We need a quadcopter that maps crops, for university groups and crop consultants. They fly it over trial plots, and most of them will change or add a sensor in the first year. Expect about 60 a year. It carries three sensors looking straight down: a multispectral camera (110 x 66 mm, four M3 threads in its back on 60 x 36), a thermal camera with a 1/4-20 tripod thread in its side, and a laser rangefinder with two 19 mm barrels 23 mm apart. All run on 5 V. Payload is 1 kg, all-up mass 4.7 kg, flight time 21 minutes. Customers already own chargers for 22.2 V packs, so stay with that voltage.

It travels in a case of 750 x 400 x 420 mm inside, sensors on, batteries carried separately. It lands in stubble, so keep every lens at least 50 mm off the ground. Allow for 3 g landings, and for one foot catching sideways in a furrow with the whole weight behind it. Dry weather only, but dusty. The customer must be able to take the sensors off, or change a motor, at the field edge with hand tools and no soldering.

Parts should cost us no more than about €3,500 without the sensors. We have the usual light-engineering shop: lathes, mills, saws, a sheet laser and press brake, welding, a vacuum former, desktop printers and an electronics bench. Outside we can buy castings, mouldings, powder prints, composites, extrusions, stampings, circuit boards and plating. If you can't hit a number, tell me by how much.

## Design

**What the numbers ask for**

At 4.7 kg the aircraft weighs 46 N, so each of four rotors hovers on about 12 N. I want at least twice the weight in thrust for gusts. The packed case and the flight time pull against each other: long flights want large rotors, and the case is only 400 mm wide.

Fixed arms are the simplest answer. In a 400 mm width, with motor housings 47 mm across, the rotors could stand 353 mm apart and swing propellers of about 333 mm. Hover power goes roughly as one over the diameter, so that costs 18% more than the 394 mm propellers I would like. I therefore make the arms fold. The motors sit on a 650 mm diagonal, 460 mm apart, which leaves 66 mm between discs.

Each arm turns 45° sideways about a vertical pivot 65 mm from the centre. The three blades of each rotor fold together. The legs fold up under the arms, because fixed legs would add 61 mm under the lowest lens and bring the height to 422 mm, just over the case's 420. Packed, the aircraft is about 665 x 355 x 361 mm.

**Rotors and energy**

A 4012 outrunner of 400 rpm/V gives 24 mN m per ampere. At full power the propeller needs 0.59 N m at 6,500 rpm for 29 N; 25 A gives 0.6 N m, the motor's peak. Hovering at 4.7 kg takes 0.25 N m, against 0.45 N m continuous. The 40 A controllers are limited to 25 A. There is no gearbox.

Two six-cell packs of 6.5 Ah hold 22.2 x 13 = 289 Wh. With 80% used and 600 W in hover, that is 23 minutes at 4.7 kg. Full power draws 100 A, 50 A from each pack, against 60 A of fuse.

One blade weighs 14 g and pulls about 560 N at full speed. A 4 mm shoulder screw held at one end only would see 560 x 3.3 / 6.3 = 294 MPa in bending. I put a 2 mm plate over the blade roots, so hub and plate both carry the screw; a point load in the middle of the 6.5 mm gap then gives at most 145 MPa.

**Plates and tubes: the cost aim decides**

Carbon laminate and carbon tube would take about 0.3 kg off, by estimate. They also cost more to buy and have to be routed and drilled with dust extraction. The cost aim tips me to aluminium 7075: 2 mm sheet for hub plates, ribs and legs, cut on our own laser, and 16 x 14 mm tube for the arms. I pay for that in mass, as the check shows.

The tube's section modulus is 166 mm³. Full thrust, 228 mm out from the clamp, gives 29 x 228 / 166 = 40 MPa. A 3 g landing on two feet, at 5.5 kg, puts 81 N on each foot, 259 mm out: 126 MPa.

**Arm roots that leave the bore free**

The motor leads run inside the tube, so no pivot bolt may cross it. Two milled 6061 halves grip the tube, and each has a short trunnion that turns in a reamed hole of its hub plate. The M4 pivot screws stop just short of the bore of an inner plug, which keeps the tube round. A 4 mm ring pin, 30 mm from the pivot, locks the arm spread or folded. A 60 N push on a motor puts 60 x 260 / 30 = 520 N on the pin, 21 MPa in double shear. Hub spacers are the end stops.

**Pods and legs**

A pod joins tube, motor and leg. It has a long socket, leg slots, cross bores and screw bosses. A mould for that needs several side cores, and 240 a year will not pay for it under this cost aim. I have pods, caps and battery trays powder-printed in PA12. The four motor screws tighten on brass bushes, so no nylon creeps under their heads.

Each leg is two plates 7 mm apart with an acetal foot. The foot stands 31 mm outside the pivot, so the ground presses the leg's heel against the pod. The 3 mm pin stops the leg from swinging in, and through a second hole it holds the leg folded.

**Where packs and sensors hang**

The sensors need the clear view straight down, so the packs go to either side, leaning, on two ribs under the hub. They slide fore and aft in their straps to trim the balance. One large pack under the hub would push the cameras towards the stubble.

I could bolt the sensors to the hub, but the screws would be hard to reach and the rotors' vibration would go straight through. Instead the payload hangs on two 8 mm tubes, 90 mm apart, in rubber rings. Take out two screws, pull one ten-pole plug, draw the tubes forward, and it comes off whole. There is no gimbal: it adds mass I do not have.

The mounts are PETG, printed in our shop, because customers will change them. The multispectral camera sits in a cradle, the cradle in a frame and the frame in a tray, so another camera needs only a new insert.

**Quiet places for the instruments**

The autopilot rides on four silicone bellows of 0.43 N/mm. With 66 g on them that is 26 Hz, and they pass about a sixth of the rotors' 70 Hz. The compass is on a mast, some 180 mm above the power board, away from its current. Dowels keep its heading. A vacuum-formed ASA dome covers the autopilot and radios; the hub's sides stay open, so that air reaches the controllers.

**Leads**

Three phase leads and a lamp lead run through each tube. In the hub the phase leads lie in a loop of 7.5 mm radius, so the arm folds without pulling them. They end in 3.5 mm bullets that pass through the tube, so a motor is changed without soldering. Pack leads go through a lined slot and a cleat that takes the pull of unplugging.

**Assembly and service**

Arms, legs, motors, mast and payload are built on the bench. The power board goes on the lower plate with its heavy leads already soldered; then come controllers, spacers and arms, and the upper plate closes the hub. Ribs and battery trays follow, then panel, mast and dome, then the payload. The packs and propellers go on last, and then the packs are plugged in.

To pack up, take the packs off, fold each rotor's blades together and turn them inward, fold the legs while the arms are spread, then fold the arms. The room is tight: a folded foot passes the lower plate's corner by about 1.5 mm.

**Check against the brief**

- Payload, 1 kg: met for lift, 116 N against 54 N of weight at 5.5 kg, or 2.1 times. The reserve I want for gusts is not shown yet: twice the weight takes 108 N, which leaves under 8% on a thrust not yet measured. A motor and propeller must go on a thrust stand before release.
- All-up mass, 4.7 kg: missed. My sum is about 5.3 kg with the present sensors and 5.5 kg with a full 1 kg, still to be weighed. Carbon plates and tubes would make that 5.0 and 5.2 kg, still over and at a higher price: do you want them, or will you accept the heavier aircraft?
- Flight time, 21 minutes: missed. Hover power rises with mass to the power 1.5, so I expect about 19 minutes at 5.3 kg and 18 at 5.5 kg. At the lighter 5.0 and 5.2 kg it would be about 21, with nothing to spare, and 20, so even carbon leaves the full payload a minute short: will you accept shorter flights?
- 22.2 V packs: met, six cells of 3.7 V in each.
- Three sensors on 5 V: met. The mounts take the 60 x 36 mm screws, the tripod screw and the two 19 mm barrels 23 mm apart. With logger, GPS and daylight sensor they draw 8 W of the payload regulator's 5 x 2 = 10 W.
- Case: met, about 665 x 355 x 361 mm with the packs off.
- Lenses 50 mm up: met; the thermal lens is lowest at 61 mm.
- 3 g landing: to be tested. The tubes are well inside their strength, with 126 MPa at the clamp and about 3 x 67 = 200 MPa at the pod's dowel hole against a yield near 480 MPa, but the printed pods, battery trays and sensor mounts are in the load path too.
- Foot caught sideways: to be tested. I estimate 305 MPa in the leg plates at 46 N, so about 360 MPa at 5.5 kg, against a yield near 480 MPa. The printed pod takes some 54 x 0.226 = 12 N m of twist from the same foot, and its stress has still to be worked out.
- Dry, dusty use: to be tested. The motors are open and only bearing shields keep dust out.
- Sensors off with hand tools: met, with two screws and one plug, once the packs are unplugged and their leads moved out of the tubes' way.
- Motor changed at the field edge: to be tested. Nothing needs soldering, but the bullets sit between the hub plates, where fingers have little room.
- €3,500: not costed; the parts list must be priced before release, and any excess put to you. Aluminium sheet and tube, printed parts without moulds, and bought motors, blades and avionics serve it.

Two habits the user must learn: there is no main switch, so both pack plugs are pulled to isolate the aircraft, and the packs feed in parallel, so they must be equally charged.

An empty pack joined straight to a full one can overheat and burn, so the power board has an ideal diode for each pack, which keeps either from charging the other. Each diode is two MOSFETs of 1.2 mΩ on the board's underside, over the opening in the lower plate. At full power a MOSFET passes 25 A and, at about 1.9 mΩ when hot, gives off 25² x 0.0019 = 1.2 W. At some 50 K/W it runs 60 K above the air.

The fuller of two unequal packs could still carry all 100 A against its 60 A of fuse and cut out in flight. The autopilot therefore reads each pack's voltage, and a short arming script refuses to arm if they differ by more than 0.2 V. With about 20 mΩ in each pack and its leads, that difference puts 0.2 / 0.04 = 5 A more on the fuller one, 55 A in all. The 50 K/W and the 20 mΩ are estimates: before release the diodes' heat and the packs' shares must be measured at full power, and the arming check tried with unequal packs.

design.py (build123d, millimetres) builds the pieces and their assembly, and ends with product, the parts list, where each made piece names the folder of its shop programs. Its other words: bodies: what moves as one, the first standing still; joins: how the copies of a body hold; joints: a tree, each at 0 in the pose drawn; stops: copies that meet at the end of a range; cables: drawn only; order: each copy with the way it comes from, and how far; show: about six seconds of the product at work; yearly: how many are made in a year; spec: the ratings, loads, sizes and flows of such a product; drives: what moves each axis; tools: tool points with their payload; balances: it walks, flies, swims or balances. Part 1 of 3:

FILE: design.py
"""Crop survey quadcopter: 650 mm frame, folding arms and legs, multispectral and thermal cameras, laser rangefinder."""
import math

from build123d import *


# Holes and stock
M3_CLEAR, M4_RUN = 3.2, 4.2
INSERT_D, INSERT_L, INSERT_HOLE = 4, 6, 8
PILOT_22, CLEAR_22, PILOT_29 = 1.9, 2.5, 2.5  # for thread-forming screws 2.2 and 2.9
PRINT_CLEAR, LEAD_IN = 3.4, 0.4
SHEET = 2

# Skeleton. The front is -y; the arms are in rotor order: front right, rear left, front left, rear right
ARM_ANGLES = (225, 45, 315, 135)
FOLD_WAYS = (-1, -1, 1, 1)  # each arm folds toward its own side
SPIN_WAYS = (1, 1, -1, -1)  # +1 is anticlockwise from above
BLADE_ANGLES = (57, 10, 63, 104)
NUT_SIDES = (1, -1, -1, 1)  # the side of each leg that carries the nuts
FRONT, REAR = (0, 2), (1, 3)
ROTOR_R, PIVOT_R, ARM_Z, ARM_FOLD = 325, 65, 232.5, 45

# Hub
HUB_GAP, SPACER_D = 25, 6
FLOOR_Z, ROOF_Z = ARM_Z - HUB_GAP / 2, ARM_Z + HUB_GAP / 2  # inner faces of the two plates
BELLY_Z, TOP_Z = FLOOR_Z - SHEET, ROOF_Z + SHEET  # their outer faces
LOWER_R, LOWER_HALF, UPPER_R, LOBE_R, LOBE_W = 82, 66, 85, 99, 50
LOBE_CORNER = 10  # of the lower plate: a folded leg's foot passes it as the arm folds
CLAMP_FROM, CLAMP_TO, CLAMP_W = -10, 32, 30  # along the arm, from the pivot
CLAMP_SPLIT, CLAMP_PLAY, CLAMP_ROW, CLAMP_SINK = 0.4, 0.1, 11, 3.4
CLAMP_SCREWS = [(x, y) for x in (-5, 19) for y in (-CLAMP_ROW, CLAMP_ROW)]
TRUNNION_HOLE, TRUNNION_D, TRUNNION_END = 8, 7.9, HUB_GAP / 2 + SHEET + 0.1  # one on each clamp half, so that the tube's bore stays free
LOCK_R, LOCK_D, LOCK_HOLE, LOCK_EYE, LOCK_RING_D = 30, 4, 4.1, 5, 18  # 60 N on a pod puts 520 N on the ring pin, 21 MPa in double shear
STOP_X, FOLD_STOP_X = 23, 24
STOP_Y = (CLAMP_W + SPACER_D) / 2
BOARD_W, BOARD_L, BOARD_T, BOARD_PITCH, BOARD_POST = 56, 76, 1.6, 45, 5
BOARD_Z, BOARD_CORNER = FLOOR_Z + BOARD_POST, 3
DIODE_AT, DIODE_SIZE = (5, 4), (5.2, 6.2, 1)  # two MOSFETs for each pack, under the board and over the lower plate's opening
PACK_PADS = [(6, -33), (18, -33)]  # plus, minus, with 5 of bare laminate between their pads; mirrored for the other pack
ESC_PADS = [(24, 4), (24, 12.5)]  # plus, minus; mirrored for the other controllers
PACK_EYE, ESC_EYE = 3.5, 2.4  # for 12 and 16 AWG
BOARD_SOCKETS = {"lamps 4": -22.2, "lamps 1": -15.2, "autopilot": -4.1, "payload": 7.6, "lamps 3": 15.3, "lamps 2": 22.3}  # along the rear edge, facing out
ESC_AT, ESC_SIZE = (58, 12.5), (38, 23, 7)
DAMPER_AT, DAMPER_HOLE, DAMPER_H = (32, 22), 7, 10
DECK_Z = TOP_Z + DAMPER_H
LEAD_SLOT, LEAD_SLOT_Y, LOOM_HOLE_AT, LOOM_BORE = (40, 18), 49, (-17, -44), 10  # the bore passes a six-pole plug
CLEAT_Y, CLEAT_SIZE, CLEAT_PITCH, GUIDE_T, CLEAT_T = -61.5, (49, 9), 40, 4, 4.5
SUPPLY_D, CLEAT_BORE, CLEAT_XS = 4.4, 3.8, (5, 13)  # 12 AWG silicone lead, squeezed by 14%
AUTOPILOT_SIZE, RADIO_SIZE, RADIO_X = (50, 82, 16), (26, 44, 11), 57
PORT_DEPTH, PLUG_OUT, PLUG_T, PLUG_GRIP = 3, 2.5, 3.2, 0.05  # Hirose DF13 sockets, how far their plugs stand out, and how tight all plugs sit
SERVO_PITCH, SERVO_PIN, SERVO_DEPTH, SERVO_L, SERVO_COLUMNS, SERVO_Z = 2.54, 0.64, 6, 14, 16, 8  # the autopilot's servo rail
ESC_FACE, ESC_PLUG_OUT, BULLET_D, BULLET_SLEEVE = 9, 8, 3.5, 4.4  # a controller's sockets; a bullet passes the cap's slot and the tube
PHASE_PORTS, SUPPLY_PORT, XT30_POLES = [(-8.4, 10), (-3.6, 10), (1.2, 10)], (7.4, 12.5), 5  # across and up
SLACK_AT, SLACK_R, SLACK_ANGLES = (21, 27.5), 7.5, (110, 150, 190, 230, 270)  # each arm's leads loop over the board, so that it folds without pulling them
SLACK_Z, SLACK_PITCH = ARM_Z + 4, 2.4  # there the phase leads lie one above another

# Arm and motor pod; the pod's origin is the centre of its ball
TUBE_D, TUBE_WALL, TUBE_END, BOND = 16, 1, 296, 0.1
PLUG_BORE, DOWEL_R, DOWEL_HOLE, SOCKET_BOND = 11, 218, 2.1, 0.2
POD_Z, POD_R, POD_H, POD_WALL = 226, 21, 15, 2.5
SOCKET_D, SOCKET_FROM = 21, 165
CAP_R, CAP_DROP, CAP_H, CAP_DECK = 23.5, 1, 26, 4
CAP_SCREWS, CAP_SEAT = [(-11, -12), (-11, 12), (20, 0)], 1
BUSH_D, BUSH_HEAD_D, BUSH_HEAD_T = 4.5, 6.5, 1  # the motor screws tighten on these, metal to metal
LAMP_R, LAMP_L, LAMP_PITCH, LAMP_TILT, LAMP_FLAT = 267, 50, 16.7, 38, 9.2
SLEEVE_FROM, SLEEVE_TO = 209, 297
LEAD_X, LEAD_PITCH = -17.6, 2.6  # where the phase leads leave the motor

# Motor 4012 and propeller 15.5 x 5.3
MOTOR_D, MOTOR_H, MOTOR_PCD, SHAFT_D, PROP_PCD, PROP_PILOT = 46.5, 32, 25, 4, 12, 4.05
STATOR_D, STATOR_Z, STATOR_H, SLOTS, POLES, BEARING_Z = 40, 11.5, 12, 18, 24, (2, 21)
HUB_T, ROOT_T, BLADE_BOLT_R, PROP_D, PROP_PITCH = 5.5, 5, 20, 394, 135
ROOT_PIN, ROOT_HOLE, ROOT_SEAT, ROOT_WASHER, ROOT_WAVE = 4, 4.05, 1.5, 0.8, 0.7  # shoulder screw and its seat in the hub; nylon washer; room of the wave washer
ROOT_GAP = ROOT_WASHER + ROOT_T + ROOT_WAVE
BLADE_LEAD, BLADE_LAG, BLADE_FOLD, FAN_ANGLE = 120, 112, 100, 20  # a blade's swing until it meets the plate and the hub; folded; the folded fan's angle to its arm
BLADE_ROWS = [(38, 19, 4), (52, 29, 3.6), (70, 34, 3.2), (100, 32, 2.7), (135, 26, 2.1), (170, 19, 1.6), (188, 14, 1.3), (PROP_D / 2, 8, 1)]  # radius, chord, thickness

# Leg, from its pivot
LEG_Z, LEG_GAP, LEG_PLAY, FOOT_D = 218, 7, 0.25, 14
LEG_PIN, LEG_MID, LEG_FOOT, LEG_HEEL = (13, -2), (20, -89), (31, -211), 7
LEG_SPARE_HOLES = [(17.5, -59), (23.5, -121)]
LEG_FOLD, LEG_SEAT, PIN_SEAT, PIN_EYE, RING_D = 98.2, 15, 11.5, 7.5, 24
PIN_HOLE, LEG_EAR_R = 3.1, 4.5  # the pin is 3.4 over its ball, which so catches by 0.3

# Ribs, packs and rails
RIB_Y, HANGER_X, HANGER_W, HANGER_H, HANGER_PITCH = 27, 32, 6, 10, 24  # RIB_Y: the ribs' inner faces
PACK_AT, PACK_LEAN, PACK_T, PACK_L, PACK_W = (128, 188), 40, 44, 145, 56
PACK_FRONT = -69  # the packs slide in their straps to trim the balance
PAD_T, PAD_SIZE, PAD_Y, SEAT_L, LIP_TOP = 1, (44, 24), 30, 88, -6
SEAT, TOE = -PACK_T / 2 - PAD_T - SHEET, -PACK_W / 2 - SHEET  # the rib's edges that carry the battery tray
TOE_RODS, STRAP_RODS = [(-13, -35), (-28, -35)], [(-30, -27), (-30, 25)]  # across and along the pack's seat, from its centre
TIE_RODS = TOE_RODS + STRAP_RODS
STRAP_Y, STRAP_W = 13, 20
RAIL_X, RAIL_Z, RAIL_D, RAIL_WALL, RAIL_FROM, RAIL_L = 45, 178, 8, 1.5, -121, 176
RAIL_BORE, GROMMET_WALL, GROMMET_LIP = 8.2, 2, 2.5
ANTENNA_AT, ANTENNA_WAY, ANTENNA_L = (70, 191), (0.27, 0.33, -0.9), 122

# Dome, service panel and mast
DOME_R, DOME_Z, DOME_H, DOME_SKIRT, DOME_DRAFT, DOME_WALL = 86, 261, 50, 10, 0.6, 1.1
DOME_CROWN, LUG_ANGLES, LUG_R, DOME_SCREW_Z = 3, (0, 90, 180), 79, 5
PANEL_Z, PANEL_H, PANEL_FRONT, PANEL_BACK, PANEL_BOW, PANEL_WALL = 228, 28, -87, -58, 125, 2.4
PANEL_CORNER, PANEL_BACK_X, PANEL_BOLTS = (44, -79), 32, [(-10, -70), (10, -70)]
SLEEVE_L, SLEEVE_WASHER = 15, 0.8  # the panel bolts tighten on sleeves, not on the plastic
PANEL_ITEMS = {"lamp": (-11.5, 15), "buzzer": (-2, 17), "button": (7, 16), "usb": (13.6, 9)}  # degrees round the bow, height
USB_PITCH, USB_SEAT, PANEL_SEAT = 15, 3.4, 2.8  # seats: behind the front face
MAST_Y, MAST_D, MAST_TOP, MAST_FOOT_H, MAST_HEAD_H, MAST_SEAT = -93, 5, 402, 26, 16, 12
MAST_POSTS, MAST_POST_H, MAST_BASE_T = [(-10, -55), (10, -55)], 10, 3  # with the panel bolts, four feet: a knock of 16 N puts 85 N on each
MAST_BASE_Z = TOP_Z + MAST_POST_H
MAST_FOOT_Z = MAST_BASE_Z + MAST_BASE_T
MAST_L = MAST_TOP - MAST_HEAD_H - (MAST_FOOT_Z + MAST_FOOT_H) + 2 * MAST_SEAT
MAST_PIN, MAST_PIN_L, MAST_PIN_HOLE, MAST_PIN_Y = 2, 8, 2.05, 3.9  # dowels keep the compass's heading: one under the foot, one through each end of the rod
GPS_D, GPS_NOSE = 54, (8, 4)
MAST_PLATE_T, MAST_FLANGE, MAST_PCD, GPS_Y, DAYLIGHT_Y = 6, 2, 26, 9, -35
DAYLIGHT_SIZE, LOOM_D, LOOM_Y, LOOM_TIES = (42, 30, 12), 3.2, -3.9, (293, 366)

# Payload; heights from the tray's underside
TRAY_Z, TRAY_W, TRAY_FRONT, TRAY_BACK, TRAY_T = 128, 197, -78, 49, 8
FRAME_Y, FRAME_SIZE, CRADLE_SIZE, NEST_GAP, FLANGE_T = -10, (156, 99), (138, 82), 0.5, 3
FRAME_SCREWS = [(x, FRAME_Y + y) for x in (-55, 55) for y in (-54, 54)]
CRADLE_SCREWS = [(x, FRAME_Y + y) for x in (-73.2, 73.2) for y in (-28, 28)]
CAMERA_Y, CAMERA_TOP, CAMERA_SIZE, LENS_X, LENS_H = -12.5, 5, (110, 66, 30), 12, 17
CAMERA_SCREWS = [(x, y) for x in (-30, 30) for y in (-18, 18)]
LENSES = [(LENS_X, 0), *((LENS_X + x, y) for x in (-15.5, 15.5) for y in (-12.5, 12.5))]
YOKE_H, YOKE_LUG_X, CONNECTOR_AT = 38, 63, (9, 42)
CONNECTOR_SIZE, CONNECTOR_NOSE, CONNECTOR_SHELL = (18, 10, 14), (14, 6, 7), (23, 14, 6)
THERMAL_BOLTS, RANGER_BOLTS = [(-88, -13), (-88, 5)], [(88, -26), (88, 13)]
BRACKET_X, BRACKET_T, BRACKET_PAD, BRACKET_FROM, BRACKET_L = -100, 4, 10, -38, 66
THERMAL_AT, THERMAL_W, TRIPOD_Y = (-136.5, -4, -30), 45, 3
RANGER_AT, TIER_SIZE, TIER_T, TIER_BOSS, POST_L, POST_PITCH = (152, -3), (108, 78), 5, 4, 25, (91, 62)
TIER_Z = TRAY_Z - 2 * TIER_T - 2 * TIER_BOSS - POST_L
BARREL_PITCH, BARREL_D, HOLDER_PITCH, HOLDER_FLOOR, EAR_PITCH = 23, 19, (51, 31), 8, 28
GPS_TAB, LOGGER_SIZE, TIER_TIES = (-17, -82), (45, 22, 8), [(-14, -33, 0), (48, -21, 90)]  # ties: their slot, and which way the edge lies

UP = (Align.CENTER, Align.CENTER, Align.MIN)
DOWN = (Align.CENTER, Align.CENTER, Align.MAX)
CUT = Mode.SUBTRACT
SIDES = (-1, 1)


def facing(at, way):
    """A place whose z axis points along way."""
    return Location(Plane(origin=at, z_dir=way))


def turned(x, y, angle):
    a = math.radians(angle)
    return x * math.cos(a) - y * math.sin(a), x * math.sin(a) + y * math.cos(a)


def both_sides(half):
    """A closed outline from its right half."""
    return [*half, *((-x, y) for x, y in reversed(half))]


def outline(points, radius=0):
    """A polygon, with all its corners rounded if a radius is given."""
    clockwise = sum(a[0] * b[1] - b[0] * a[1] for a, b in zip(points, [*points[1:], points[0]])) < 0
    with BuildSketch() as sketch:
        Polygon(*(points[::-1] if clockwise else points), align=None)
        if radius:
            fillet(sketch.vertices(), radius)
    return sketch.sketch


def profile(points):
    """A half section (radius, height) to revolve about z."""
    return Plane.XZ * outline(points)


def bay(across, along):
    """A point of the rib, given from the centre of the leaning pack."""
    x, z = turned(across, along, PACK_LEAN)
    return PACK_AT[0] + x, PACK_AT[1] + z - BELLY_Z


def plug_at(at, out=(0, 0, 1), wide=(1, 0, 0)):
    """The place of a plug: z points out of its socket, x along its poles."""
    return Location(Plane(at, wide, out))


def servo_at(column):
    """The place of a plug on the autopilot's servo rail, counted from the left: RC, SB, MAIN 8 to 1, AUX 6 to 1."""
    return plug_at(((column - (SERVO_COLUMNS - 1) / 2) * SERVO_PITCH, AUTOPILOT_SIZE[1] / 2, SERVO_Z), (0, 1, 0), (0, 0, 1))


def on_panel(item, out=0):
    """The place of a fitting on the bowed front of the service panel; z points outward."""
    angle, height = PANEL_ITEMS[item]
    return Pos(0, PANEL_FRONT + PANEL_BOW, height) * Rot(0, 0, angle) * Pos(0, -PANEL_BOW - out, 0) * Rot(90, 0, 0)


def on_socket(side):
    """The place of a lamp strip under the pod's socket; z points outward."""
    return Pos(LAMP_R - ROTOR_R, 0, ARM_Z - POD_Z) * Rot(180 + side * LAMP_TILT, 0, 0) * Pos(0, 0, LAMP_FLAT)


PIVOTS = [turned(PIVOT_R, 0, a) for a in ARM_ANGLES]
LOCK_HOLES = [turned(LOCK_R, 0, side * ARM_FOLD / 2) for side in SIDES]  # in the clamp: one meets the pin when the arm is spread, the other when it is folded
LOCKS = [turned(PIVOT_R + LOCK_HOLES[1][0], way * LOCK_HOLES[1][1], a) for a, way in zip(ARM_ANGLES, FOLD_WAYS)]
SPREAD_STOPS = [turned(PIVOT_R + STOP_X, -way * STOP_Y, a) for a, way in zip(ARM_ANGLES, FOLD_WAYS)]
FOLD_STOPS = [(x + math.copysign(FOLD_STOP_X, x), y - math.copysign(STOP_Y, y)) for x, y in PIVOTS]
SPACERS = SPREAD_STOPS + FOLD_STOPS
BOARD_HOLES = [(x * BOARD_PITCH / 2, y * BOARD_PITCH / 2) for x in SIDES for y in SIDES]
CLEAT_HOLES = [(side * CLEAT_PITCH / 2, CLEAT_Y) for side in SIDES]
LEG_EAR = turned(*LEG_PIN, LEG_FOLD)  # the hole that meets the pin when the leg is folded
POD_PIVOT, POD_PIN = (0, LEG_Z - POD_Z), (LEG_PIN[0], LEG_Z - POD_Z + LEG_PIN[1])
HANGER_HOLES = [(x * HANGER_X, y * HANGER_PITCH / 2) for x in SIDES for y in SIDES]
DAMPERS = [(x * DAMPER_AT[0], y * DAMPER_AT[1]) for x in SIDES for y in SIDES]
ROD_HOLES = [(side * bay(*rod)[0], bay(*rod)[1]) for side in SIDES for rod in TIE_RODS]
RIB_HOLES = [(side * HANGER_X, -HANGER_H / 2) for side in SIDES] + ROD_HOLES
PORTS = {  # each unit's sockets in its own axes: the plug's poles and its place
    "Autopilot": {
        **{name: (poles, plug_at((x, y, AUTOPILOT_SIZE[2]))) for name, poles, x, y in (
            ("power", 6, 9, 22), ("second pack", 3, -1, 22), ("telemetry", 6, 14, 8), ("satellite", 6, -14, -12), ("compass", 4, -14, -20),
            ("buzzer", 2, -4, -30), ("arming", 3, 4, -30), ("usb", 4, 14, -30))},
        **{name: ("servo", servo_at(column)) for name, column in (("receiver", 0), ("motor 4", 6), ("motor 3", 7), ("motor 2", 8), ("motor 1", 9), ("trigger", 15))}},
    "Control receiver": {"data": (3, plug_at((0, 8, RADIO_SIZE[2])))},
    "Telemetry radio": {"data": (6, plug_at((0, 8, RADIO_SIZE[2])))},
    "Daylight sensor": {"data": (6, plug_at((-DAYLIGHT_SIZE[0] / 2, 0, 6), (-1, 0, 0), (0, 1, 0)))},
    "Range logger": {name: (poles, plug_at((side * LOGGER_SIZE[0] / 2, y, 3.8), (side, 0, 0), (0, 1, 0))) for name, poles, side, y in (
        ("supply", 2, -1, 0), ("data", 3, 1, -5), ("ranger supply", 2, 1, 3))},
    "Multispectral camera": {name: (poles, plug_at((CAMERA_SIZE[0] / 2 + 3.5, y, -21), (1, 0, 0), (0, 1, 0))) for name, poles, y in (("daylight", 6, 8), ("trigger", 2, 19))},
}
QUARTERS = [(math.copysign(1, x), math.copysign(1, y)) for x, y in PIVOTS]


# ---------------------------------------------------------------- hub


def make_lower_plate():
    with BuildPart() as plate:
        with BuildSketch() as plan:
            Circle(LOWER_R)
            Rectangle(2 * LOBE_R, 2 * LOWER_HALF, mode=Mode.INTERSECT)
            for angle in (45, -45):
                Rectangle(2 * LOBE_R, LOBE_W, rotation=angle)
            fillet([v for v in plan.vertices() if math.hypot(v.X, v.Y) < LOBE_R], 5)
            fillet([v for v in plan.vertices() if math.hypot(v.X, v.Y) > LOBE_R], LOBE_CORNER)
            with GridLocations(0, 2 * LEAD_SLOT_Y, 1, 2):
                SlotOverall(*LEAD_SLOT, mode=CUT)  # pack and payload leads in front, air behind
            Circle(14, mode=CUT)  # air to the board
        extrude(amount=SHEET)
        with Locations(*PIVOTS):
            Hole(TRUNNION_HOLE / 2)
        with Locations(*LOCKS):
            Hole(LOCK_HOLE / 2)
        with Locations(*SPACERS, *BOARD_HOLES, *HANGER_HOLES, *CLEAT_HOLES):
            Hole(M3_CLEAR / 2)
    return plate.part


def make_upper_plate():
    tongue = [(16, -76), (25, PANEL_BACK + 1), (PANEL_BACK_X + 2, PANEL_BACK + 1), (PANEL_CORNER[0] + 2.5, PANEL_CORNER[1]), (70, -92)]
    with BuildPart() as plate:
        with BuildSketch() as plan:
            Circle(UPPER_R)
            for angle in (45, -45):
                Rectangle(2 * LOBE_R, LOBE_W, rotation=angle)
            add(outline(both_sides(tongue)), mode=CUT)  # the service panel slides over the tongue
            fillet(plan.vertices(), 4)
            with Locations(LOOM_HOLE_AT):
                Circle(LOOM_BORE / 2 + GROMMET_WALL, mode=CUT)  # the daylight sensor's lead
            with Locations((0, 55)):
                RectangleRounded(52, 34, 8, mode=CUT)  # signal leads, and fingers to the board's sockets
            Circle(24, mode=CUT)
        extrude(amount=SHEET)
        with Locations(*PIVOTS):
            Hole(TRUNNION_HOLE / 2)
        with Locations(*LOCKS):
            Hole(LOCK_HOLE / 2)
        with Locations(*SPACERS, *PANEL_BOLTS, *MAST_POSTS, *(turned(LUG_R, 0, a) for a in LUG_ANGLES)):
            Hole(M3_CLEAR / 2)
        with Locations(*DAMPERS):
            Hole(DAMPER_HOLE / 2)
    return plate.part


def clamp_half(height):
    """Half a root clamp: the tube's axis is x, the pivot is z, and the outer face lies at z = -height."""
    with BuildPart() as half:
        with BuildSketch(Plane.XY.offset(-height)):
            with Locations(((CLAMP_FROM + CLAMP_TO) / 2, 0)):
                RectangleRounded(CLAMP_TO - CLAMP_FROM, CLAMP_W, 3)
        extrude(amount=height - CLAMP_SPLIT / 2)
        Cylinder(TUBE_D / 2, 3 * CLAMP_TO, rotation=(0, 90, 0), mode=CUT)
        with Locations((0, 0, -TRUNNION_END)):
            Cylinder(TRUNNION_D / 2, TRUNNION_END - height, align=UP)
        chamfer(half.edges().group_by(Axis.Z)[0], 0.3)
        Hole(4 / 2)  # M4
        with Locations(*LOCK_HOLES):
            Hole(LOCK_HOLE / 2)
    return half.part


def make_lower_clamp():
    with BuildPart() as clamp:
        add(clamp_half(HUB_GAP / 2))
        with Locations(*CLAMP_SCREWS):
            Hole(3 / 2)  # M3
    return clamp.part


def make_upper_clamp():
    with BuildPart() as clamp:
        add(clamp_half(HUB_GAP / 2 - CLAMP_PLAY))
        with Locations(*(facing((x, y, CLAMP_PLAY - HUB_GAP / 2), (0, 0, -1)) for x, y in CLAMP_SCREWS)):
            CounterBoreHole(M3_CLEAR / 2, 5.8 / 2, CLAMP_SINK)
    return clamp.part


def make_power_board():
    with BuildPart() as board:
        with BuildSketch():
            RectangleRounded(BOARD_W, BOARD_L, BOARD_CORNER)
        extrude(amount=BOARD_T)
        with Locations(*BOARD_HOLES):
            Hole(M3_CLEAR / 2)
        with Locations(*both_sides(PACK_PADS)):
            Hole(PACK_EYE / 2)
        with Locations(*((u * x, v * y) for u, v in QUARTERS for x, y in ESC_PADS)):
            Hole(ESC_EYE / 2)
    return board.part


CLEAT_GROOVES = [facing((side * x, CLEAT_Y, -GUIDE_T), (0, 1, 0)) for side in SIDES for x in CLEAT_XS]


def cleat_groove():
    """A lead's way between guide and cleat, flared at both ends."""
    half = [(SUPPLY_D / 2 + 0.4, 9), (SUPPLY_D / 2 + 0.4, CLEAT_SIZE[1] / 2 + 0.1), (CLEAT_BORE / 2, CLEAT_SIZE[1] / 2 - 2)]
    with BuildPart() as groove:
        revolve(profile([(0, 9), *half, *((r, -z) for r, z in reversed(half)), (0, -9)]), Axis.Z)
    return groove.part


def make_lead_guide():
    with BuildPart() as guide:
        with BuildSketch():
            with Locations((0, -LEAD_SLOT_Y)):
                SlotOverall(*(size + 3 for size in LEAD_SLOT))
            with Locations((0, CLEAT_Y + 2)):
                RectangleRounded(CLEAT_SIZE[0], CLEAT_SIZE[1] + 4, 2)
        extrude(amount=-GUIDE_T)
        with BuildSketch():
            with Locations((0, -LEAD_SLOT_Y)):
                SlotOverall(*(size - 0.5 for size in LEAD_SLOT))
        extrude(amount=SHEET + 0.5)
        with BuildSketch():
            with Locations((0, -LEAD_SLOT_Y)):
                SlotOverall(*(size - 3.5 for size in LEAD_SLOT))
        extrude(amount=2 * SHEET, both=True, mode=CUT)
        fillet(guide.edges().group_by(Axis.Z)[-1], 0.6)
        add([place * cleat_groove() for place in CLEAT_GROOVES], mode=CUT)
        with Locations(*CLEAT_HOLES):
            Hole(PRINT_CLEAR / 2)
    return guide.part


def make_lead_cleat():
    with BuildPart() as cleat:  # squeezes the four supply leads and takes the pull of unplugging
        with BuildSketch(Plane.XY.offset(-GUIDE_T)):
            with Locations((0, CLEAT_Y)):
                RectangleRounded(*CLEAT_SIZE, 2)
        extrude(amount=-CLEAT_T)
        chamfer(cleat.edges().group_by(Axis.Z)[0], LEAD_IN)
        add([place * cleat_groove() for place in CLEAT_GROOVES], mode=CUT)
        with Locations(*CLEAT_HOLES):
            Hole(PRINT_CLEAR / 2)
    return cleat.part


def make_autopilot_deck():
    with BuildPart() as deck:
        with BuildSketch() as plan:
            Rectangle(52, 80)
            Rectangle(2 * DAMPER_AT[0] + 15, 2 * DAMPER_AT[1] + 15)
            fillet(plan.vertices(), 4)
            RectangleRounded(32, 52, 6, mode=CUT)
        extrude(amount=SHEET)
        with Locations(*DAMPERS):
            Hole(DAMPER_HOLE / 2)
    return deck.part


def dome_form(inset, below=0):
    """The dome's half section, inset from its skin; below carries the skirt on under the rim."""
    r = DOME_R - inset
    with BuildSketch(Plane.XZ) as section:
        with Locations((DOME_CROWN, DOME_SKIRT)):
            Ellipse(r - DOME_DRAFT - DOME_CROWN, DOME_H - DOME_SKIRT - inset)
            Rectangle(DOME_R, DOME_H, align=(Align.MIN, Align.MIN), mode=Mode.INTERSECT)
        Rectangle(DOME_CROWN, DOME_H - inset, align=(Align.MIN, Align.MIN))
        add(outline([(0, -below), (r + below * DOME_DRAFT / DOME_SKIRT, -below), (r - DOME_DRAFT, DOME_SKIRT), (0, DOME_SKIRT)]))
    return section.sketch


def make_dome():
    with BuildPart() as dome:
        revolve(dome_form(0), Axis.Z)
        revolve(dome_form(DOME_WALL, 1), Axis.Z, mode=CUT)
        with Locations(*(Rot(0, 0, a) * facing((DOME_R, 0, DOME_SCREW_Z), (1, 0, 0)) for a in LUG_ANGLES)):
            Hole(PRINT_CLEAR / 2, 5)
    return dome.part


DOME_SEAT_R = DOME_R - DOME_DRAFT * DOME_SCREW_Z / DOME_SKIRT
DOME_SCREW = facing((DOME_SEAT_R - LUG_R, 0, DOME_Z + DOME_SCREW_Z - TOP_Z), (DOME_SKIRT, 0, DOME_DRAFT))  # from the lug's foot


def make_dome_lug():
    with BuildPart() as lug:
        with BuildSketch():
            RectangleRounded(11, 9, 1.5)
        extrude(amount=DOME_Z + DOME_SKIRT - TOP_Z - 0.5)
        with Locations((-LUG_R, 0, DOME_Z - TOP_Z - 2 * DOME_SKIRT)):
            Cone(DOME_R - DOME_WALL + 2 * DOME_DRAFT, DOME_R - DOME_WALL - DOME_DRAFT, 3 * DOME_SKIRT, rotation=(0, 0, 90), align=UP, mode=Mode.INTERSECT)
        with Locations(DOME_SCREW):
            Hole(INSERT_D / 2, INSERT_HOLE + 0.7)
        Cylinder(PILOT_29 / 2, 10, align=UP, mode=CUT)
    return lug.part


def panel_plan(inset):
    x, y = PANEL_CORNER
    slope = (x - PANEL_BACK_X) / (PANEL_BACK - y)
    with BuildSketch() as plan:
        add(outline(both_sides([(PANEL_BACK_X - 1.3 * inset - slope * inset, PANEL_BACK + inset), (x - 1.3 * inset + 12 * slope, y - 12)])))
        with Locations((0, PANEL_FRONT + PANEL_BOW)):
            Circle(PANEL_BOW - inset, mode=Mode.INTERSECT)
    return plan.sketch


def make_service_panel():
    with BuildPart() as panel:
        extrude(panel_plan(0), PANEL_H)
        fillet(panel.edges().filter_by(Axis.Z).sort_by(Axis.Y)[:2], 1)
        extrude(Plane.XY.offset(PANEL_WALL) * panel_plan(PANEL_WALL), PANEL_H, mode=CUT)  # open under the dome
        with Locations(*PANEL_BOLTS):
            Cylinder(6, ROOF_Z - PANEL_Z, align=UP)  # posts under the upper plate's tongue
            Hole(SPACER_D / 2 + 0.1)
            Cylinder(4.7, ROOF_Z - SLEEVE_L - PANEL_Z, align=UP, mode=CUT)  # the washer's seat
        with Locations((0, -79, 0)):
            Cylinder(1.2, PANEL_WALL, align=UP, mode=CUT)  # drain
        for item, bore in (("button", 7.4), ("buzzer", 5.5)):
            with Locations(on_panel(item, 0.8)):
                Cylinder(6.5, PANEL_SEAT + 0.8, align=DOWN)
                Hole(bore / 2, 5)
        with Locations(on_panel("lamp")):
            Hole(PRINT_CLEAR / 2, 4)
        with Locations(on_panel("usb", -1)):
            Box(20, 9, USB_SEAT - 1, align=DOWN)  # flat seat of the socket
        with Locations(on_panel("usb")):
            Box(9.4, 4.4, 8, mode=CUT)
            with GridLocations(USB_PITCH, 0, 2, 1):
                CounterBoreHole(1.2, 2.2, 0.6, 4)
    return panel.part


# ---------------------------------------------------------------- mast


def make_mast_base():
    ears = [(side * 11, -5) for side in SIDES]
    with BuildPart() as base:
        extrude(outline(both_sides([(14.5, 42.5), (14.5, 15), (11, 7), (11, 2), (17, -4), (12, -11), (5, -7.5)]), 2), MAST_BASE_T)
        with Locations(*ears, *((x, y - MAST_Y) for x, y in PANEL_BOLTS + MAST_POSTS)):
            Hole(M3_CLEAR / 2)
        Hole(M4_RUN / 2)
        with Locations((0, MAST_PIN_Y)):
            Hole(MAST_PIN / 2)  # H7
    return base.part


MAST_FOOT_SKIN = [(5.7, 0), (6, 0.3), (6, 12), (4, 22), (4, MAST_FOOT_H - 0.3), (3.7, MAST_FOOT_H)]
MAST_HEAD_SKIN = [(18, 0), (18, MAST_FLANGE), (6.5, MAST_FLANGE), (4.5, MAST_FLANGE + 2), (4.5, MAST_HEAD_H - 0.5), (4, MAST_HEAD_H)]
MAST_FOOT_TAP, MAST_PIN_DEPTH = 9, MAST_PIN_L - MAST_BASE_T + 0.5


def make_mast_foot():
    with BuildPart() as foot:
        revolve(profile([(0, 0), *MAST_FOOT_SKIN, (0, MAST_FOOT_H)]), Axis.Z)
        with Locations((0, 0, MAST_FOOT_H)):
            CounterBoreHole(3.3 / 2, (MAST_D + BOND) / 2, MAST_SEAT)
        Cylinder(4 / 2, MAST_FOOT_TAP, align=UP, mode=CUT)  # M4
        with Locations(facing((0, MAST_PIN_Y, 0), (0, 0, -1))):
            Hole(MAST_PIN_HOLE / 2, MAST_PIN_DEPTH)
        with Locations(facing((0, 0, MAST_FOOT_H - MAST_SEAT / 2), (0, 1, 0))):
            Hole(MAST_PIN_HOLE / 2)
    return foot.part


def make_mast_rod():
    with BuildPart() as rod:
        Cylinder(MAST_D / 2, MAST_L, align=UP)
        with Locations(*(facing((0, 0, z), (0, 1, 0)) for z in (MAST_SEAT / 2, MAST_L - MAST_SEAT / 2))):
            Hole(MAST_PIN_HOLE / 2)
    return rod.part


def make_mast_head():
    with BuildPart() as head:
        revolve(profile([(0, 0), *MAST_HEAD_SKIN, (0, MAST_HEAD_H)]), Axis.Z)
        with Locations((0, 0, MAST_HEAD_H)):
            CounterBoreHole(2.5 / 2, (MAST_D + BOND) / 2, MAST_SEAT)  # the small bore vents the glue
        with PolarLocations(MAST_PCD / 2, 3):
            Hole(CLEAR_22 / 2)
        with Locations(facing((0, 0, MAST_HEAD_H - MAST_SEAT / 2), (0, 1, 0))):
            Hole(MAST_PIN_HOLE / 2)
    return head.part


def make_mast_plate():
    with BuildPart() as plate:
        with BuildSketch() as plan:
            with BuildLine():
                Polyline((-33, GPS_Y), (-27, -22), (-21, -22), (-19, -56), (-21, -56), (-21, -61), (27, -61), (35, GPS_Y))
                ThreePointArc((35, GPS_Y), (1, GPS_Y + 34), (-33, GPS_Y))
            make_face()
            fillet(plan.vertices().group_by(Axis.Y)[0], 2)
            with Locations((3, GPS_Y + 22)):
                SlotOverall(17, 5, mode=CUT)  # the satellite receiver's lead
        extrude(amount=MAST_PLATE_T, dir=(0, 0, 1))
        with BuildSketch(Plane.XY.offset(MAST_PLATE_T)):  # this rim centres the satellite receiver, and its gap takes the nose
            with Locations((0, GPS_Y)):
                Circle(GPS_D / 2 + 1.8)
                Circle(GPS_D / 2 + 0.2, mode=CUT)
                Rectangle(GPS_NOSE[0] + 0.3, GPS_D, align=(Align.CENTER, Align.MIN), mode=CUT)
        extrude(amount=2)
        with PolarLocations(MAST_PCD / 2, 3):
            Hole(PILOT_22 / 2)
    return plate.part


# ---------------------------------------------------------------- arm


def make_arm_tube():
    with BuildPart() as tube:
        with BuildSketch(Plane.YZ.offset(CLAMP_FROM)):
            Circle(TUBE_D / 2)
            Circle(TUBE_D / 2 - TUBE_WALL, mode=CUT)
        extrude(amount=TUBE_END - PIVOT_R - CLAMP_FROM)
        Hole(M4_RUN / 2)
        with Locations((DOWEL_R - PIVOT_R, 0)):
            Hole(DOWEL_HOLE / 2)
    return tube.part


PLUG_R, PLUG_L, PLUG_RIM = TUBE_D / 2 - TUBE_WALL - BOND, CLAMP_TO - CLAMP_FROM, 1.5
PLUG_SKIN = [(7.8, -PLUG_RIM), (7.8, 0), (PLUG_R, 0), (PLUG_R, PLUG_L - 1), (PLUG_R - 0.3, PLUG_L)]


def make_tube_plug():
    with BuildPart() as plug:  # keeps the tube round under the clamp and the leads off its edge
        revolve(profile([(PLUG_BORE / 2, -PLUG_RIM), *PLUG_SKIN, (PLUG_BORE / 2, PLUG_L)]), Axis.Z)
        with Locations(facing((0, 0, -CLAMP_FROM), (1, 0, 0))):
            Hole(M4_RUN / 2)
    return plug.part


def pod_plan(grow):
    """The pod's round outline with its outer nose, grown for the cap."""
    with BuildSketch() as plan:
        Circle(POD_R + grow)
        with Locations((14, 0)):
            RectangleRounded(19.4 + 2 * grow, 14 + 2 * grow, 3 + grow)
    return plan.sketch


def make_motor_pod():
    axis = ARM_Z - POD_Z
    mouth = facing((SOCKET_FROM - ROTOR_R, 0, axis), (1, 0, 0))
    slots, slot_w = [side * (LEG_GAP + SHEET) / 2 for side in SIDES], SHEET + 2 * LEG_PLAY
    with BuildPart() as pod:
        with BuildSketch(Plane.XZ):
            Circle(POD_R)
            Rectangle(POD_R, POD_R, align=(Align.MIN, Align.MAX), mode=Mode.INTERSECT)
        revolve(axis=Axis.Z)
        extrude(pod_plan(0), POD_H)
        chamfer(pod.edges().group_by(Axis.Z)[-1], LEAD_IN)
        with Locations((18, 0, 0)):
            Box(6, 13, CAP_DROP, align=DOWN)  # the heel's stop
        with Locations(mouth):
            Cylinder(SOCKET_D / 2, ROTOR_R - SOCKET_FROM - 14, align=UP)
        chamfer(pod.edges().sort_by(Axis.X)[0], 1)
        with Locations(mouth):  # the tube's seat, its lead-in and the leads' way
            Cylinder(TUBE_D / 2 + SOCKET_BOND, TUBE_END - SOCKET_FROM, align=UP, mode=CUT)
            Cone(TUBE_D / 2 + 0.6, TUBE_D / 2, 0.6, align=UP, mode=CUT)
            Cylinder(6.2, ROTOR_R - SOCKET_FROM - 15, align=UP, mode=CUT)
        with BuildSketch(Plane.XY.offset(CAP_SEAT + 1)) as room:  # hollow, with three screw bosses
            Circle(POD_R - POD_WALL)
            with Locations(*CAP_SCREWS):
                Circle(4.2, mode=CUT)
            fillet(room.vertices(), 1)
        extrude(amount=2 * POD_H, mode=CUT)
        with Locations((-18.5, 0, axis)):
            Box(8, 9, POD_H, align=UP, mode=CUT)  # the phase leads come down here
        with Locations(*(facing((x, y, CAP_SEAT), (0, 0, -1)) for x, y in CAP_SCREWS)):
            Cylinder(3, POD_R, align=UP, mode=CUT)
            Hole(PRINT_CLEAR / 2)
        with Locations(*((4, y, LEG_Z + LEG_HEEL - POD_Z) for y in slots)):
            Box(56, slot_w, POD_R, align=DOWN, mode=CUT)  # slots of the leg plates
        with BuildSketch(*(Plane.XZ.offset(y) for y in slots)):  # the plates' ears swing here, and rain drains
            with Locations(POD_PIVOT):
                Circle(math.hypot(*LEG_PIN) + LEG_EAR_R + 0.4)
            with Locations((-LEG_EAR_R - 0.5, 0)):
                Rectangle(2 * POD_R, 2 * POD_R, align=(Align.MIN, Align.CENTER), mode=Mode.INTERSECT)
        extrude(amount=slot_w / 2, both=True, mode=CUT)
        with Locations((20.5, 0, -CAP_DROP)):
            Box(8, LEG_GAP, POD_R, align=DOWN, mode=CUT)  # the driver's way between the plates
        for (x, z), seat, bore in ((POD_PIVOT, LEG_SEAT, M3_CLEAR), (POD_PIN, PIN_SEAT, PIN_HOLE)):
            with Locations(facing((x, seat, z), (0, 1, 0))):
                Hole(bore / 2)
                Cylinder(3.1, 10, align=UP, mode=CUT)
        with Locations(facing((POD_PIN[0], -PIN_SEAT, POD_PIN[1]), (0, -1, 0))):
            Cylinder(2.7, 10, align=UP, mode=CUT)
        with BuildSketch(Plane.XZ.offset(LEG_SEAT)):
            with Locations(POD_PIVOT):
                RegularPolygon(5.8 / 2, 6, major_radius=False, rotation=30)  # traps the pivot's nut
        extrude(amount=10, mode=CUT)
        with Locations(*(on_socket(side) * Pos(-2, 0, 0) for side in SIDES)):
            Box(LAMP_L + 20, 12, 3, align=UP, mode=CUT)  # flats of the lamp strips
        with Locations(on_socket(1) * Pos(LAMP_L / 2 + 7.5, 0, 0)):
            Box(7, 3, 8, mode=CUT)  # the lamp lead's way in
        with Locations((LAMP_R - ROTOR_R - LAMP_L / 2 - 7, 0, axis - LAMP_FLAT)):
            Box(10, 12, 3, align=DOWN, mode=CUT)  # the link between the strips lies here
        with Locations((DOWEL_R - ROTOR_R, 0, axis)):
            Hole(DOWEL_HOLE / 2)
        with Locations(*((SOCKET_FROM - ROTOR_R + 19, side * SOCKET_D / 2, axis) for side in SIDES)):
            Box(26, 1.8, 4, mode=CUT)  # grip recesses
    return pod.part


def make_motor_cap():
    with BuildPart() as cap:
        with BuildSketch(Plane.XY.offset(-CAP_DROP)) as plan:
            add(pod_plan(CAP_R - POD_R))
            fillet([v for v in plan.vertices() if abs(math.hypot(v.X, v.Y) - CAP_R) < 0.01 and abs(v.Y) > 1], 5)
        extrude(amount=CAP_DROP + CAP_H)
        chamfer(cap.edges().group_by(Axis.Z)[-1], 0.6)
        extrude(Plane.XY.offset(POD_H) * pod_plan(0.25), -CAP_H, mode=CUT)  # 0.25 clear of the pod, which it stops on
        chamfer(cap.edges().group_by(Axis.Z)[0], LEAD_IN)
        with BuildSketch(Plane.XY.offset(POD_H)) as room:
            Circle(POD_R - 1)
            with Locations(*CAP_SCREWS):
                Circle(4, mode=CUT)
            fillet(room.vertices(), 1)
        extrude(amount=CAP_H - CAP_DECK - POD_H, mode=CUT)
        with BuildSketch(Plane.YZ.offset(-13.5)):  # straddles the socket, which clocks the cap
            with Locations((0, ARM_Z - POD_Z - 10)):
                SlotCenterToCenter(20, SOCKET_D + 0.5, rotation=90)
        extrude(amount=-15, mode=CUT)
        with Locations(*((x, y, POD_H) for x, y in CAP_SCREWS)):
            Cylinder(INSERT_D / 2, INSERT_HOLE, align=UP, mode=CUT)
        with PolarLocations(MOTOR_PCD / 2, 4):  # motor base: four M3 on a 25 circle
            Hole(BUSH_D / 2)
        Hole(5)
        with BuildSketch(Plane.XY.offset(CAP_H)):
            with Locations((LEAD_X - 0.8, 0)):
                RectangleRounded(5, 9.4, 1)  # phase leads
        extrude(amount=-POD_H, mode=CUT)
    return cap.part


def spider_plan():
    with BuildSketch() as plan:
        with PolarLocations(BLADE_BOLT_R / 2, 3):
            SlotCenterToCenter(BLADE_BOLT_R, 13)
        fillet(plan.vertices().sort_by_distance((0, 0, 0))[:3], 24)
    return plan.sketch


PROP_BOSS_D = 19


def make_propeller_hub():
    with BuildPart() as hub:
        extrude(spider_plan(), HUB_T)
        Cylinder(PROP_BOSS_D / 2, HUB_T + ROOT_GAP, align=UP)
        with Locations(facing((0, 0, 0), (0, 0, -1))):  # propeller seat: 4 mm pilot, two M3 12 apart
            CounterSinkHole(PROP_PILOT / 2, PROP_PILOT / 2 + 0.3, counter_sink_angle=90)
        with GridLocations(PROP_PCD, 0, 2, 1):
            Hole(M3_CLEAR / 2)
        with Locations((0, 0, HUB_T)), PolarLocations(BLADE_BOLT_R, 3):
            CounterBoreHole(3 / 2, ROOT_HOLE / 2, ROOT_SEAT)  # M3, under the shoulder's seat
    return hub.part


def make_propeller_plate():
    with BuildPart() as plate:
        extrude(spider_plan(), SHEET)
        with GridLocations(PROP_PCD, 0, 2, 1):
            Hole(M3_CLEAR / 2)
        with PolarLocations(BLADE_BOLT_R, 3):
            Hole(ROOT_HOLE / 2)
    return plate.part


# ---------------------------------------------------------------- leg


def make_leg_plate():
    (x, y), (u, v) = LEG_FOOT, LEG_EAR
    with BuildPart() as plate:
        with BuildSketch() as plan:
            with BuildLine():
                Polyline((u + LEG_EAR_R, v), (u + LEG_EAR_R, LEG_HEEL), (20, LEG_HEEL))
                ThreePointArc((20, LEG_HEEL), (29, -95), (x + 6, y))
                ThreePointArc((x + 6, y), (x, y - 6), (x - 6, y))
                ThreePointArc((x - 6, y), (12.5, -95), (0, -20))
                Polyline((0, -20), (-6, -2.5), (u - LEG_EAR_R, v))
                ThreePointArc((u - LEG_EAR_R, v), (u, v + LEG_EAR_R), (u + LEG_EAR_R, v))
            make_face()
            fillet(plan.vertices().sort_by_distance((0, -20, 0))[0], 30)
            fillet(plan.vertices().sort_by_distance((20, LEG_HEEL, 0))[0], 0.5)
            fillet(plan.vertices().sort_by_distance((u + LEG_EAR_R, LEG_HEEL, 0))[0], 4)
            fillet(plan.vertices().sort_by_distance((-6, -2.5, 0))[0], 6)
        extrude(amount=SHEET, dir=(0, 0, 1))
        with Locations((0, 0), LEG_PIN, LEG_EAR, LEG_MID, LEG_FOOT):
            Hole(M3_CLEAR / 2)
    return plate.part


def make_drilled_leg_plate():
    with BuildPart() as plate:
        add(make_leg_plate())
        with Locations(*LEG_SPARE_HOLES):
            Hole(1)
    return plate.part


LEG_SPACER_SKIN = [(3.5, 0), (3.5, LEG_GAP - 0.3), (3.2, LEG_GAP)]
FOOT_SKIN = [(FOOT_D / 2 - 0.6, 0), (FOOT_D / 2, 1), (FOOT_D / 2, LEG_GAP - 1), (FOOT_D / 2 - 0.6, LEG_GAP)]
FOOT_GROOVE = (11, 1.5)  # diameter, width


def make_leg_spacer():
    with BuildPart() as spacer:
        revolve(profile([(M3_CLEAR / 2, 0), *LEG_SPACER_SKIN, (M3_CLEAR / 2, LEG_GAP)]), Axis.Z)
    return spacer.part


def make_foot():
    with BuildPart() as foot:
        with BuildSketch(Plane.XZ):
            add(outline([(M3_CLEAR / 2, 0), *FOOT_SKIN, (M3_CLEAR / 2, LEG_GAP)]))
            with Locations((FOOT_GROOVE[0] / 2, LEG_GAP / 2)):
                Rectangle(FOOT_D, FOOT_GROOVE[1], align=(Align.MIN, Align.CENTER), mode=CUT)
        revolve(axis=Axis.Z)
    return foot.part


# ---------------------------------------------------------------- battery carrier


def make_rib():
    half = [(62, 0), bay(SEAT, 34), bay(SEAT, TOE), bay(-8, TOE), bay(-8, TOE - 10), bay(-30, TOE - 11), bay(-36, TOE - 4), bay(-39, 20), (66, -40), (56, -50), (34, -50), (24, -38)]
    with BuildPart() as rib:
        with BuildSketch():
            add(outline(both_sides(half), 1.6))
            for side in SIDES:
                x, z = bay(SEAT - 6, -2)
                with Locations((side * x, z)):
                    SlotOverall(30, 5, rotation=90 + side * PACK_LEAN, mode=CUT)
                with Locations((side * 49, -20)):
                    SlotOverall(34, 15, mode=CUT)
            with Locations((0, -19)):
                RectangleRounded(50, 24, 8, mode=CUT)
        extrude(amount=SHEET)
        with Locations(*RIB_HOLES):
            Hole(M3_CLEAR / 2)
        for x, z, d in ((RAIL_X, RAIL_Z, RAIL_D + 2 * GROMMET_WALL), (*ANTENNA_AT, 6.5)):  # 6.5: SMA bulkhead
            with Locations(*((side * x, z - BELLY_Z) for side in SIDES)):
                Hole(d / 2)
    return rib.part


END_TAP, END_DRILL = 7.5, 10


def make_hanger():
    with BuildPart() as hanger:
        Box(HANGER_W, 2 * RIB_Y, HANGER_H)
        with GridLocations(0, HANGER_PITCH, 1, 2):
            Hole(3 / 2)  # M3
        with Locations(*(facing((0, side * RIB_Y, 0), (0, side, 0)) for side in SIDES)):
            CounterBoreHole(2.5 / 2, 3 / 2, END_TAP, END_DRILL)  # M3
    return hanger.part


def make_tie_rod():
    with BuildPart() as rod:
        Cylinder(SPACER_D / 2, 2 * RIB_Y)
        with Locations(*(facing((0, 0, side * RIB_Y), (0, 0, side)) for side in SIDES)):
            CounterBoreHole(2.5 / 2, 3 / 2, END_TAP, END_DRILL)  # M3
    return rod.part

def make_battery_tray():
    """The pack lies on the seat and stands on the lip. Two tie rods pass through the eyes, and the straps go round those rods."""
    top, eye = PACK_W / 2 - 1, SPACER_D / 2 + 1.7
    with BuildPart() as tray:
        with BuildSketch(Plane.YZ.offset(SEAT)):
            with Locations((0, (TOE + top) / 2)):
                RectangleRounded(SEAT_L, top - TOE, 5)
                RectangleRounded(30, 34, 6, mode=CUT)
        extrude(amount=SHEET)
        with BuildSketch(Plane.XY.offset(TOE)) as lip:
            with Locations(((SEAT + LIP_TOP) / 2, 0)):
                Rectangle(LIP_TOP - SEAT, 2 * (RIB_Y + SHEET + 1))
            fillet(lip.vertices().group_by(Axis.X)[-1], 3)
        extrude(amount=SHEET)
        fillet(tray.edges().filter_by(Axis.Y).sort_by_distance((SEAT + SHEET, 0, TOE + SHEET))[0], 3)
        chamfer(tray.edges().filter_by(Axis.Y).group_by(Axis.X)[0].sort_by(Axis.Z)[0], 1.2)  # clears the rib's corner
        with BuildSketch(*(Plane.XZ.offset(y) for y in (2 - RIB_Y, 0, RIB_Y - 2))):
            for x, z in STRAP_RODS:
                with Locations((x, z)):
                    Circle(eye)
                with Locations((SEAT - 1, z - math.copysign(2, z))):
                    Rectangle(5, 6)
                with Locations((x, z)):
                    Circle(SPACER_D / 2 + 0.15, mode=CUT)
        extrude(amount=1.75, both=True)
    return tray.part


def make_rail():
    with BuildPart() as rail:
        with BuildSketch():
            Circle(RAIL_D / 2)
            Circle(RAIL_D / 2 - RAIL_WALL, mode=CUT)
        extrude(amount=RAIL_L)
    return rail.part


# ---------------------------------------------------------------- payload mounts


def make_yoke():
    edge, rail = TRAY_W / 2, RAIL_Z - TRAY_Z
    lug_face = RIB_Y + SHEET + GROMMET_LIP
    with BuildPart() as yoke:
        with BuildSketch(Plane.XZ.offset(-TRAY_FRONT)) as arch:
            add(outline(both_sides([(edge, TRAY_T), (edge - 3, 16), (69, 35), (60, YOKE_H)])))
            with Locations((0, 5)):
                RectangleRounded(161, 54, 22, mode=CUT)
        extrude(amount=TRAY_FRONT - TRAY_BACK)
        for side in SIDES:
            lug = outline([(side * x, z) for x, z in ((32, 34), (32, YOKE_H + 2), (39, rail + 8), (51, rail + 8), (55, rail + 4.5), (YOKE_LUG_X, rail + 4.5), (YOKE_LUG_X, 34))], 1.5)
            extrude(Plane.XZ.offset(-TRAY_FRONT) * lug, TRAY_FRONT + lug_face)
            extrude(Plane.XZ.offset(-TRAY_BACK) * lug, TRAY_BACK - lug_face)
            with Locations(facing((side * RAIL_X, TRAY_FRONT, rail), (0, -1, 0))):
                CounterSinkHole(RAIL_BORE / 2, RAIL_BORE / 2 + 0.7, counter_sink_angle=90)
            with Locations(facing((side * YOKE_LUG_X, TRAY_FRONT + 6, rail), (side, 0, 0))):
                CounterBoreHole(PRINT_CLEAR / 2, INSERT_D / 2, INSERT_HOLE, YOKE_LUG_X - RAIL_X)
        with BuildSketch(Plane.XZ.offset(-TRAY_FRONT)):  # housing of the payload connector
            with Locations((4, YOKE_H + 10)):
                RectangleRounded(40, 30, 2)
        extrude(amount=-16)
        for grow, depth in ((0.4, CONNECTOR_SIZE[2]), (-1.6, 27)):  # the socket's seat, and the leads' way behind its shoulder
            with BuildSketch(Plane.XZ.offset(-TRAY_FRONT)):
                with Locations(CONNECTOR_AT):
                    RectangleRounded(CONNECTOR_SIZE[0] + grow, CONNECTOR_SIZE[1] + grow, 2)
            extrude(amount=-depth, mode=CUT)
        window = [(16, -52), (35, -36), (35, 10), (8, 34)]  # a straight driver reaches the camera's screws
        extrude(outline(both_sides(window), 3), 2 * YOKE_H, mode=CUT)
        with Locations(*((x, y, TRAY_T) for x, y in THERMAL_BOLTS + RANGER_BOLTS)):
            Cylinder(INSERT_D / 2, INSERT_HOLE + 1, align=UP, mode=CUT)
    return yoke.part


def make_camera_tray():
    with BuildPart() as tray:
        with BuildSketch():
            with Locations((0, (TRAY_FRONT + TRAY_BACK) / 2)):
                RectangleRounded(TRAY_W, TRAY_BACK - TRAY_FRONT, 3)
            with Locations((GPS_TAB[0], TRAY_FRONT)):
                add(outline(both_sides([(27, 0), (20, -15)])))  # tab of the camera's satellite module
            with Locations((0, FRAME_Y)):
                RectangleRounded(*FRAME_SIZE, 1.5, mode=CUT)
        extrude(amount=TRAY_T)
        with BuildSketch():
            with Locations((-25, FRAME_Y - FRAME_SIZE[1] / 2)):
                RectangleRounded(32, 9, 3)  # finger notch
        extrude(amount=3, mode=CUT)
        with Locations(facing((GPS_TAB[0] + 16, TRAY_FRONT - 15, 5.5), (0, -1, 0))):
            Hole(1, 4)  # spare pilot hole in the tab
        with Locations(*THERMAL_BOLTS, *RANGER_BOLTS):
            Hole(PRINT_CLEAR / 2)
        with Locations(*((x, y, TRAY_T) for x, y in FRAME_SCREWS)):
            Hole(PILOT_29 / 2, TRAY_T - 0.8)
    return tray.part


def make_inner_frame():
    width, length = (size - 2 * NEST_GAP for size in FRAME_SIZE)
    with BuildPart() as frame:
        with BuildSketch():
            with Locations((0, FRAME_Y)):
                RectangleRounded(width, length, 1.5)
        extrude(amount=TRAY_T)
        chamfer(frame.edges().group_by(Axis.Z)[0], LEAD_IN)
        with BuildSketch(Plane.XY.offset(TRAY_T)):  # flange on the tray
            with Locations((0, FRAME_Y)):
                RectangleRounded(width, length + 19, 3)
        extrude(amount=FLANGE_T)
        with BuildSketch():
            with Locations((0, FRAME_Y)):
                RectangleRounded(*CRADLE_SIZE, 1.5)
        extrude(amount=TRAY_T + FLANGE_T, mode=CUT)
        with Locations(*FRAME_SCREWS):
            Hole(M3_CLEAR / 2)
        with Locations(*((x, y, TRAY_T + FLANGE_T) for x, y in CRADLE_SCREWS)):
            Hole(PILOT_29 / 2, 8)
    return frame.part


CRADLE_TOP = TRAY_T + 2 * FLANGE_T
CAMERA_LEAD = (63, 0)


def make_camera_cradle():
    width, length = (size - 2 * NEST_GAP for size in CRADLE_SIZE)
    screws = [(x, CAMERA_Y + y, CAMERA_TOP) for x, y in CAMERA_SCREWS]
    with BuildPart() as cradle:
        with BuildSketch():
            with Locations((0, FRAME_Y)):
                RectangleRounded(width, length, 1.5)
            with Locations((0, CAMERA_Y)):
                RectangleRounded(CAMERA_SIZE[0] + 1, CAMERA_SIZE[1] + 1, 3, mode=CUT)
        extrude(amount=TRAY_T + FLANGE_T)
        chamfer(cradle.edges().group_by(Axis.Z)[0], LEAD_IN)
        with BuildSketch(Plane.XY.offset(TRAY_T + FLANGE_T)):  # roof on the inner frame
            with Locations((0, FRAME_Y)):
                RectangleRounded(FRAME_SIZE[0] - 1, length, 3)
            with Locations((0, CAMERA_Y)):
                RectangleRounded(42, 48, 8, mode=CUT)
        extrude(amount=FLANGE_T)
        with Locations(*screws):
            Cylinder(5, CRADLE_TOP - CAMERA_TOP, align=UP)
            Hole(PRINT_CLEAR / 2)
        with BuildSketch():
            with Locations((CAMERA_LEAD[0] - 2, CAMERA_LEAD[1])):
                RectangleRounded(12, 20, 3)  # the camera's lead
        extrude(amount=CRADLE_TOP, mode=CUT)
        with Locations(*CRADLE_SCREWS):
            Hole(M3_CLEAR / 2)
        with Locations(facing((-63, -42, 0), (0, 0, -1))):
            Hole(PILOT_29 / 2, 8)  # spare pilot hole
    return cradle.part


def make_thermal_bracket():
    x, t, z = BRACKET_X, BRACKET_T, THERMAL_AT[2]
    angle = [(-80, 0), (x + 1.2, 0), (x + 1.2, 6), (x - t, 6), (x - t, -63), (x, -63), (x, -12), (x + 7, -TIER_T), (-80, -TIER_T)]
    back = BRACKET_FROM + BRACKET_L
    pad = [(x - 1, -24), (x - t - BRACKET_PAD, -24), (x - t - BRACKET_PAD, back - BRACKET_PAD - 2), (x - t, back), (x - 1, back)]
    with BuildPart() as bracket:
        extrude(Plane.XZ.offset(-back) * outline(angle), BRACKET_L)
        extrude(Plane.XY.offset(z) * outline(pad), 8, both=True)
        with Locations(*THERMAL_BOLTS):
            Hole(PRINT_CLEAR / 2)
        with BuildSketch(Plane.XY.offset(-TIER_T)):
            with Locations((THERMAL_BOLTS[0][0], (THERMAL_BOLTS[0][1] + THERMAL_BOLTS[1][1]) / 2)):
                SlotOverall(29, 9, rotation=90)  # the bolts' recess
        extrude(amount=1, mode=CUT)
        with Locations(facing((x, THERMAL_AT[1] + TRIPOD_Y, z), (1, 0, 0))):
            Hole(6.6 / 2)  # 1/4-20 UNC tripod screw
    return bracket.part


def make_upper_tier():
    bolts = [(x - RANGER_AT[0], y - RANGER_AT[1]) for x, y in RANGER_BOLTS]
    with BuildPart() as tier:
        with BuildSketch():
            RectangleRounded(*TIER_SIZE, 1.5)
            with Locations((bolts[0][0] + 6, (bolts[0][1] + bolts[1][1]) / 2)):
                RectangleRounded(30, 56, 6.5)  # tongue under the tray
            with Locations((3, -TIER_SIZE[1] / 2)):
                RectangleRounded(22, 11, 1)
            with Locations((34, 5)):
                SlotOverall(18, 9, mode=CUT)  # the rangefinder's lead
            for x, y, angle in TIER_TIES:
                with Locations((x, y)):
                    Rectangle(4, 2.4, rotation=angle, mode=CUT)  # cable tie
            with Locations((-36, -35), (36, -35)):
                Circle(1.2, mode=CUT)  # spare holes
        extrude(amount=-TIER_T)
        with GridLocations(*POST_PITCH, 2, 2):
            Cylinder(4, TIER_T + TIER_BOSS, align=DOWN)
            Hole(PRINT_CLEAR / 2)
        with Locations(*bolts):
            Hole(PRINT_CLEAR / 2)
    return tier.part


def make_lower_tier():
    with BuildPart() as tier:
        with BuildSketch() as plan:
            Rectangle(*TIER_SIZE)
            with GridLocations(TIER_SIZE[0], 0, 2, 1):
                Rectangle(37, 39, mode=CUT)
            with Locations((0, 1)):
                Rectangle(31, 46, mode=CUT)
            fillet(plan.vertices(), 1)
            with GridLocations(BARREL_PITCH, 0, 2, 1):
                Circle(BARREL_D / 2 + 1.7, mode=CUT)
        extrude(amount=TIER_T)
        with Locations((0, 0, TIER_T + TIER_BOSS)):
            with GridLocations(*POST_PITCH, 2, 2):
                Cylinder(4.5, TIER_BOSS, align=DOWN)
                Hole(INSERT_D / 2, INSERT_HOLE - 0.6)
        with GridLocations(*HOLDER_PITCH, 2, 2):
            Hole(CLEAR_22 / 2)
        with Locations((28, 8)):
            Hole(2)  # spare hole
    return tier.part


def make_ranger_holder():
    with BuildPart() as holder:
        with BuildSketch():
            RectangleRounded(60, 39, 3)
        extrude(amount=26)
        with BuildSketch(Plane.XY.offset(HOLDER_FLOOR)):
            RectangleRounded(56, 35, 1.5)
        extrude(amount=26, mode=CUT)
        with GridLocations(BARREL_PITCH, 0, 2, 1):
            Cylinder(BARREL_D / 2 + 1.4, 10, align=DOWN)  # collars round the barrels
        chamfer(holder.edges().group_by(Axis.Z)[0], 0.3)
        with Locations((0, 0, HOLDER_FLOOR)):
            with GridLocations(BARREL_PITCH, 0, 2, 1):
                CounterSinkHole(BARREL_D / 2 + 0.2, BARREL_D / 2 + 0.2 + LEAD_IN, counter_sink_angle=90)
        with GridLocations(*HOLDER_PITCH, 2, 2):
            Hole(PILOT_22 / 2)
        with Locations((0, 0, HOLDER_FLOOR)):
            with GridLocations(0, EAR_PITCH, 1, 2):
                Hole(PILOT_29 / 2, HOLDER_FLOOR - 0.8)
    return holder.part


# ---------------------------------------------------------------- bought: motor and blades


def make_motor_base():
    low, high = BEARING_Z
    with BuildPart() as base:
        revolve(profile([(5.5, 0), (17, 0), (23, 7.5), (23, 10.4), (21.5, 10.4), (21.5, 8.5), (17.5, 5), (8, 5), (8, high + 4), (5.5, high + 4), (5.5, high), (4.5, high), (4.5, low + 4), (5.5, low + 4)]), Axis.Z)
        with PolarLocations(20.8, 8):
            Box(10, 9.4, 7.3, align=UP, mode=CUT)  # air windows; the leads leave by the inner one
        with PolarLocations(MOTOR_PCD / 2, 4):
            Hole(3 / 2)
    return base.part
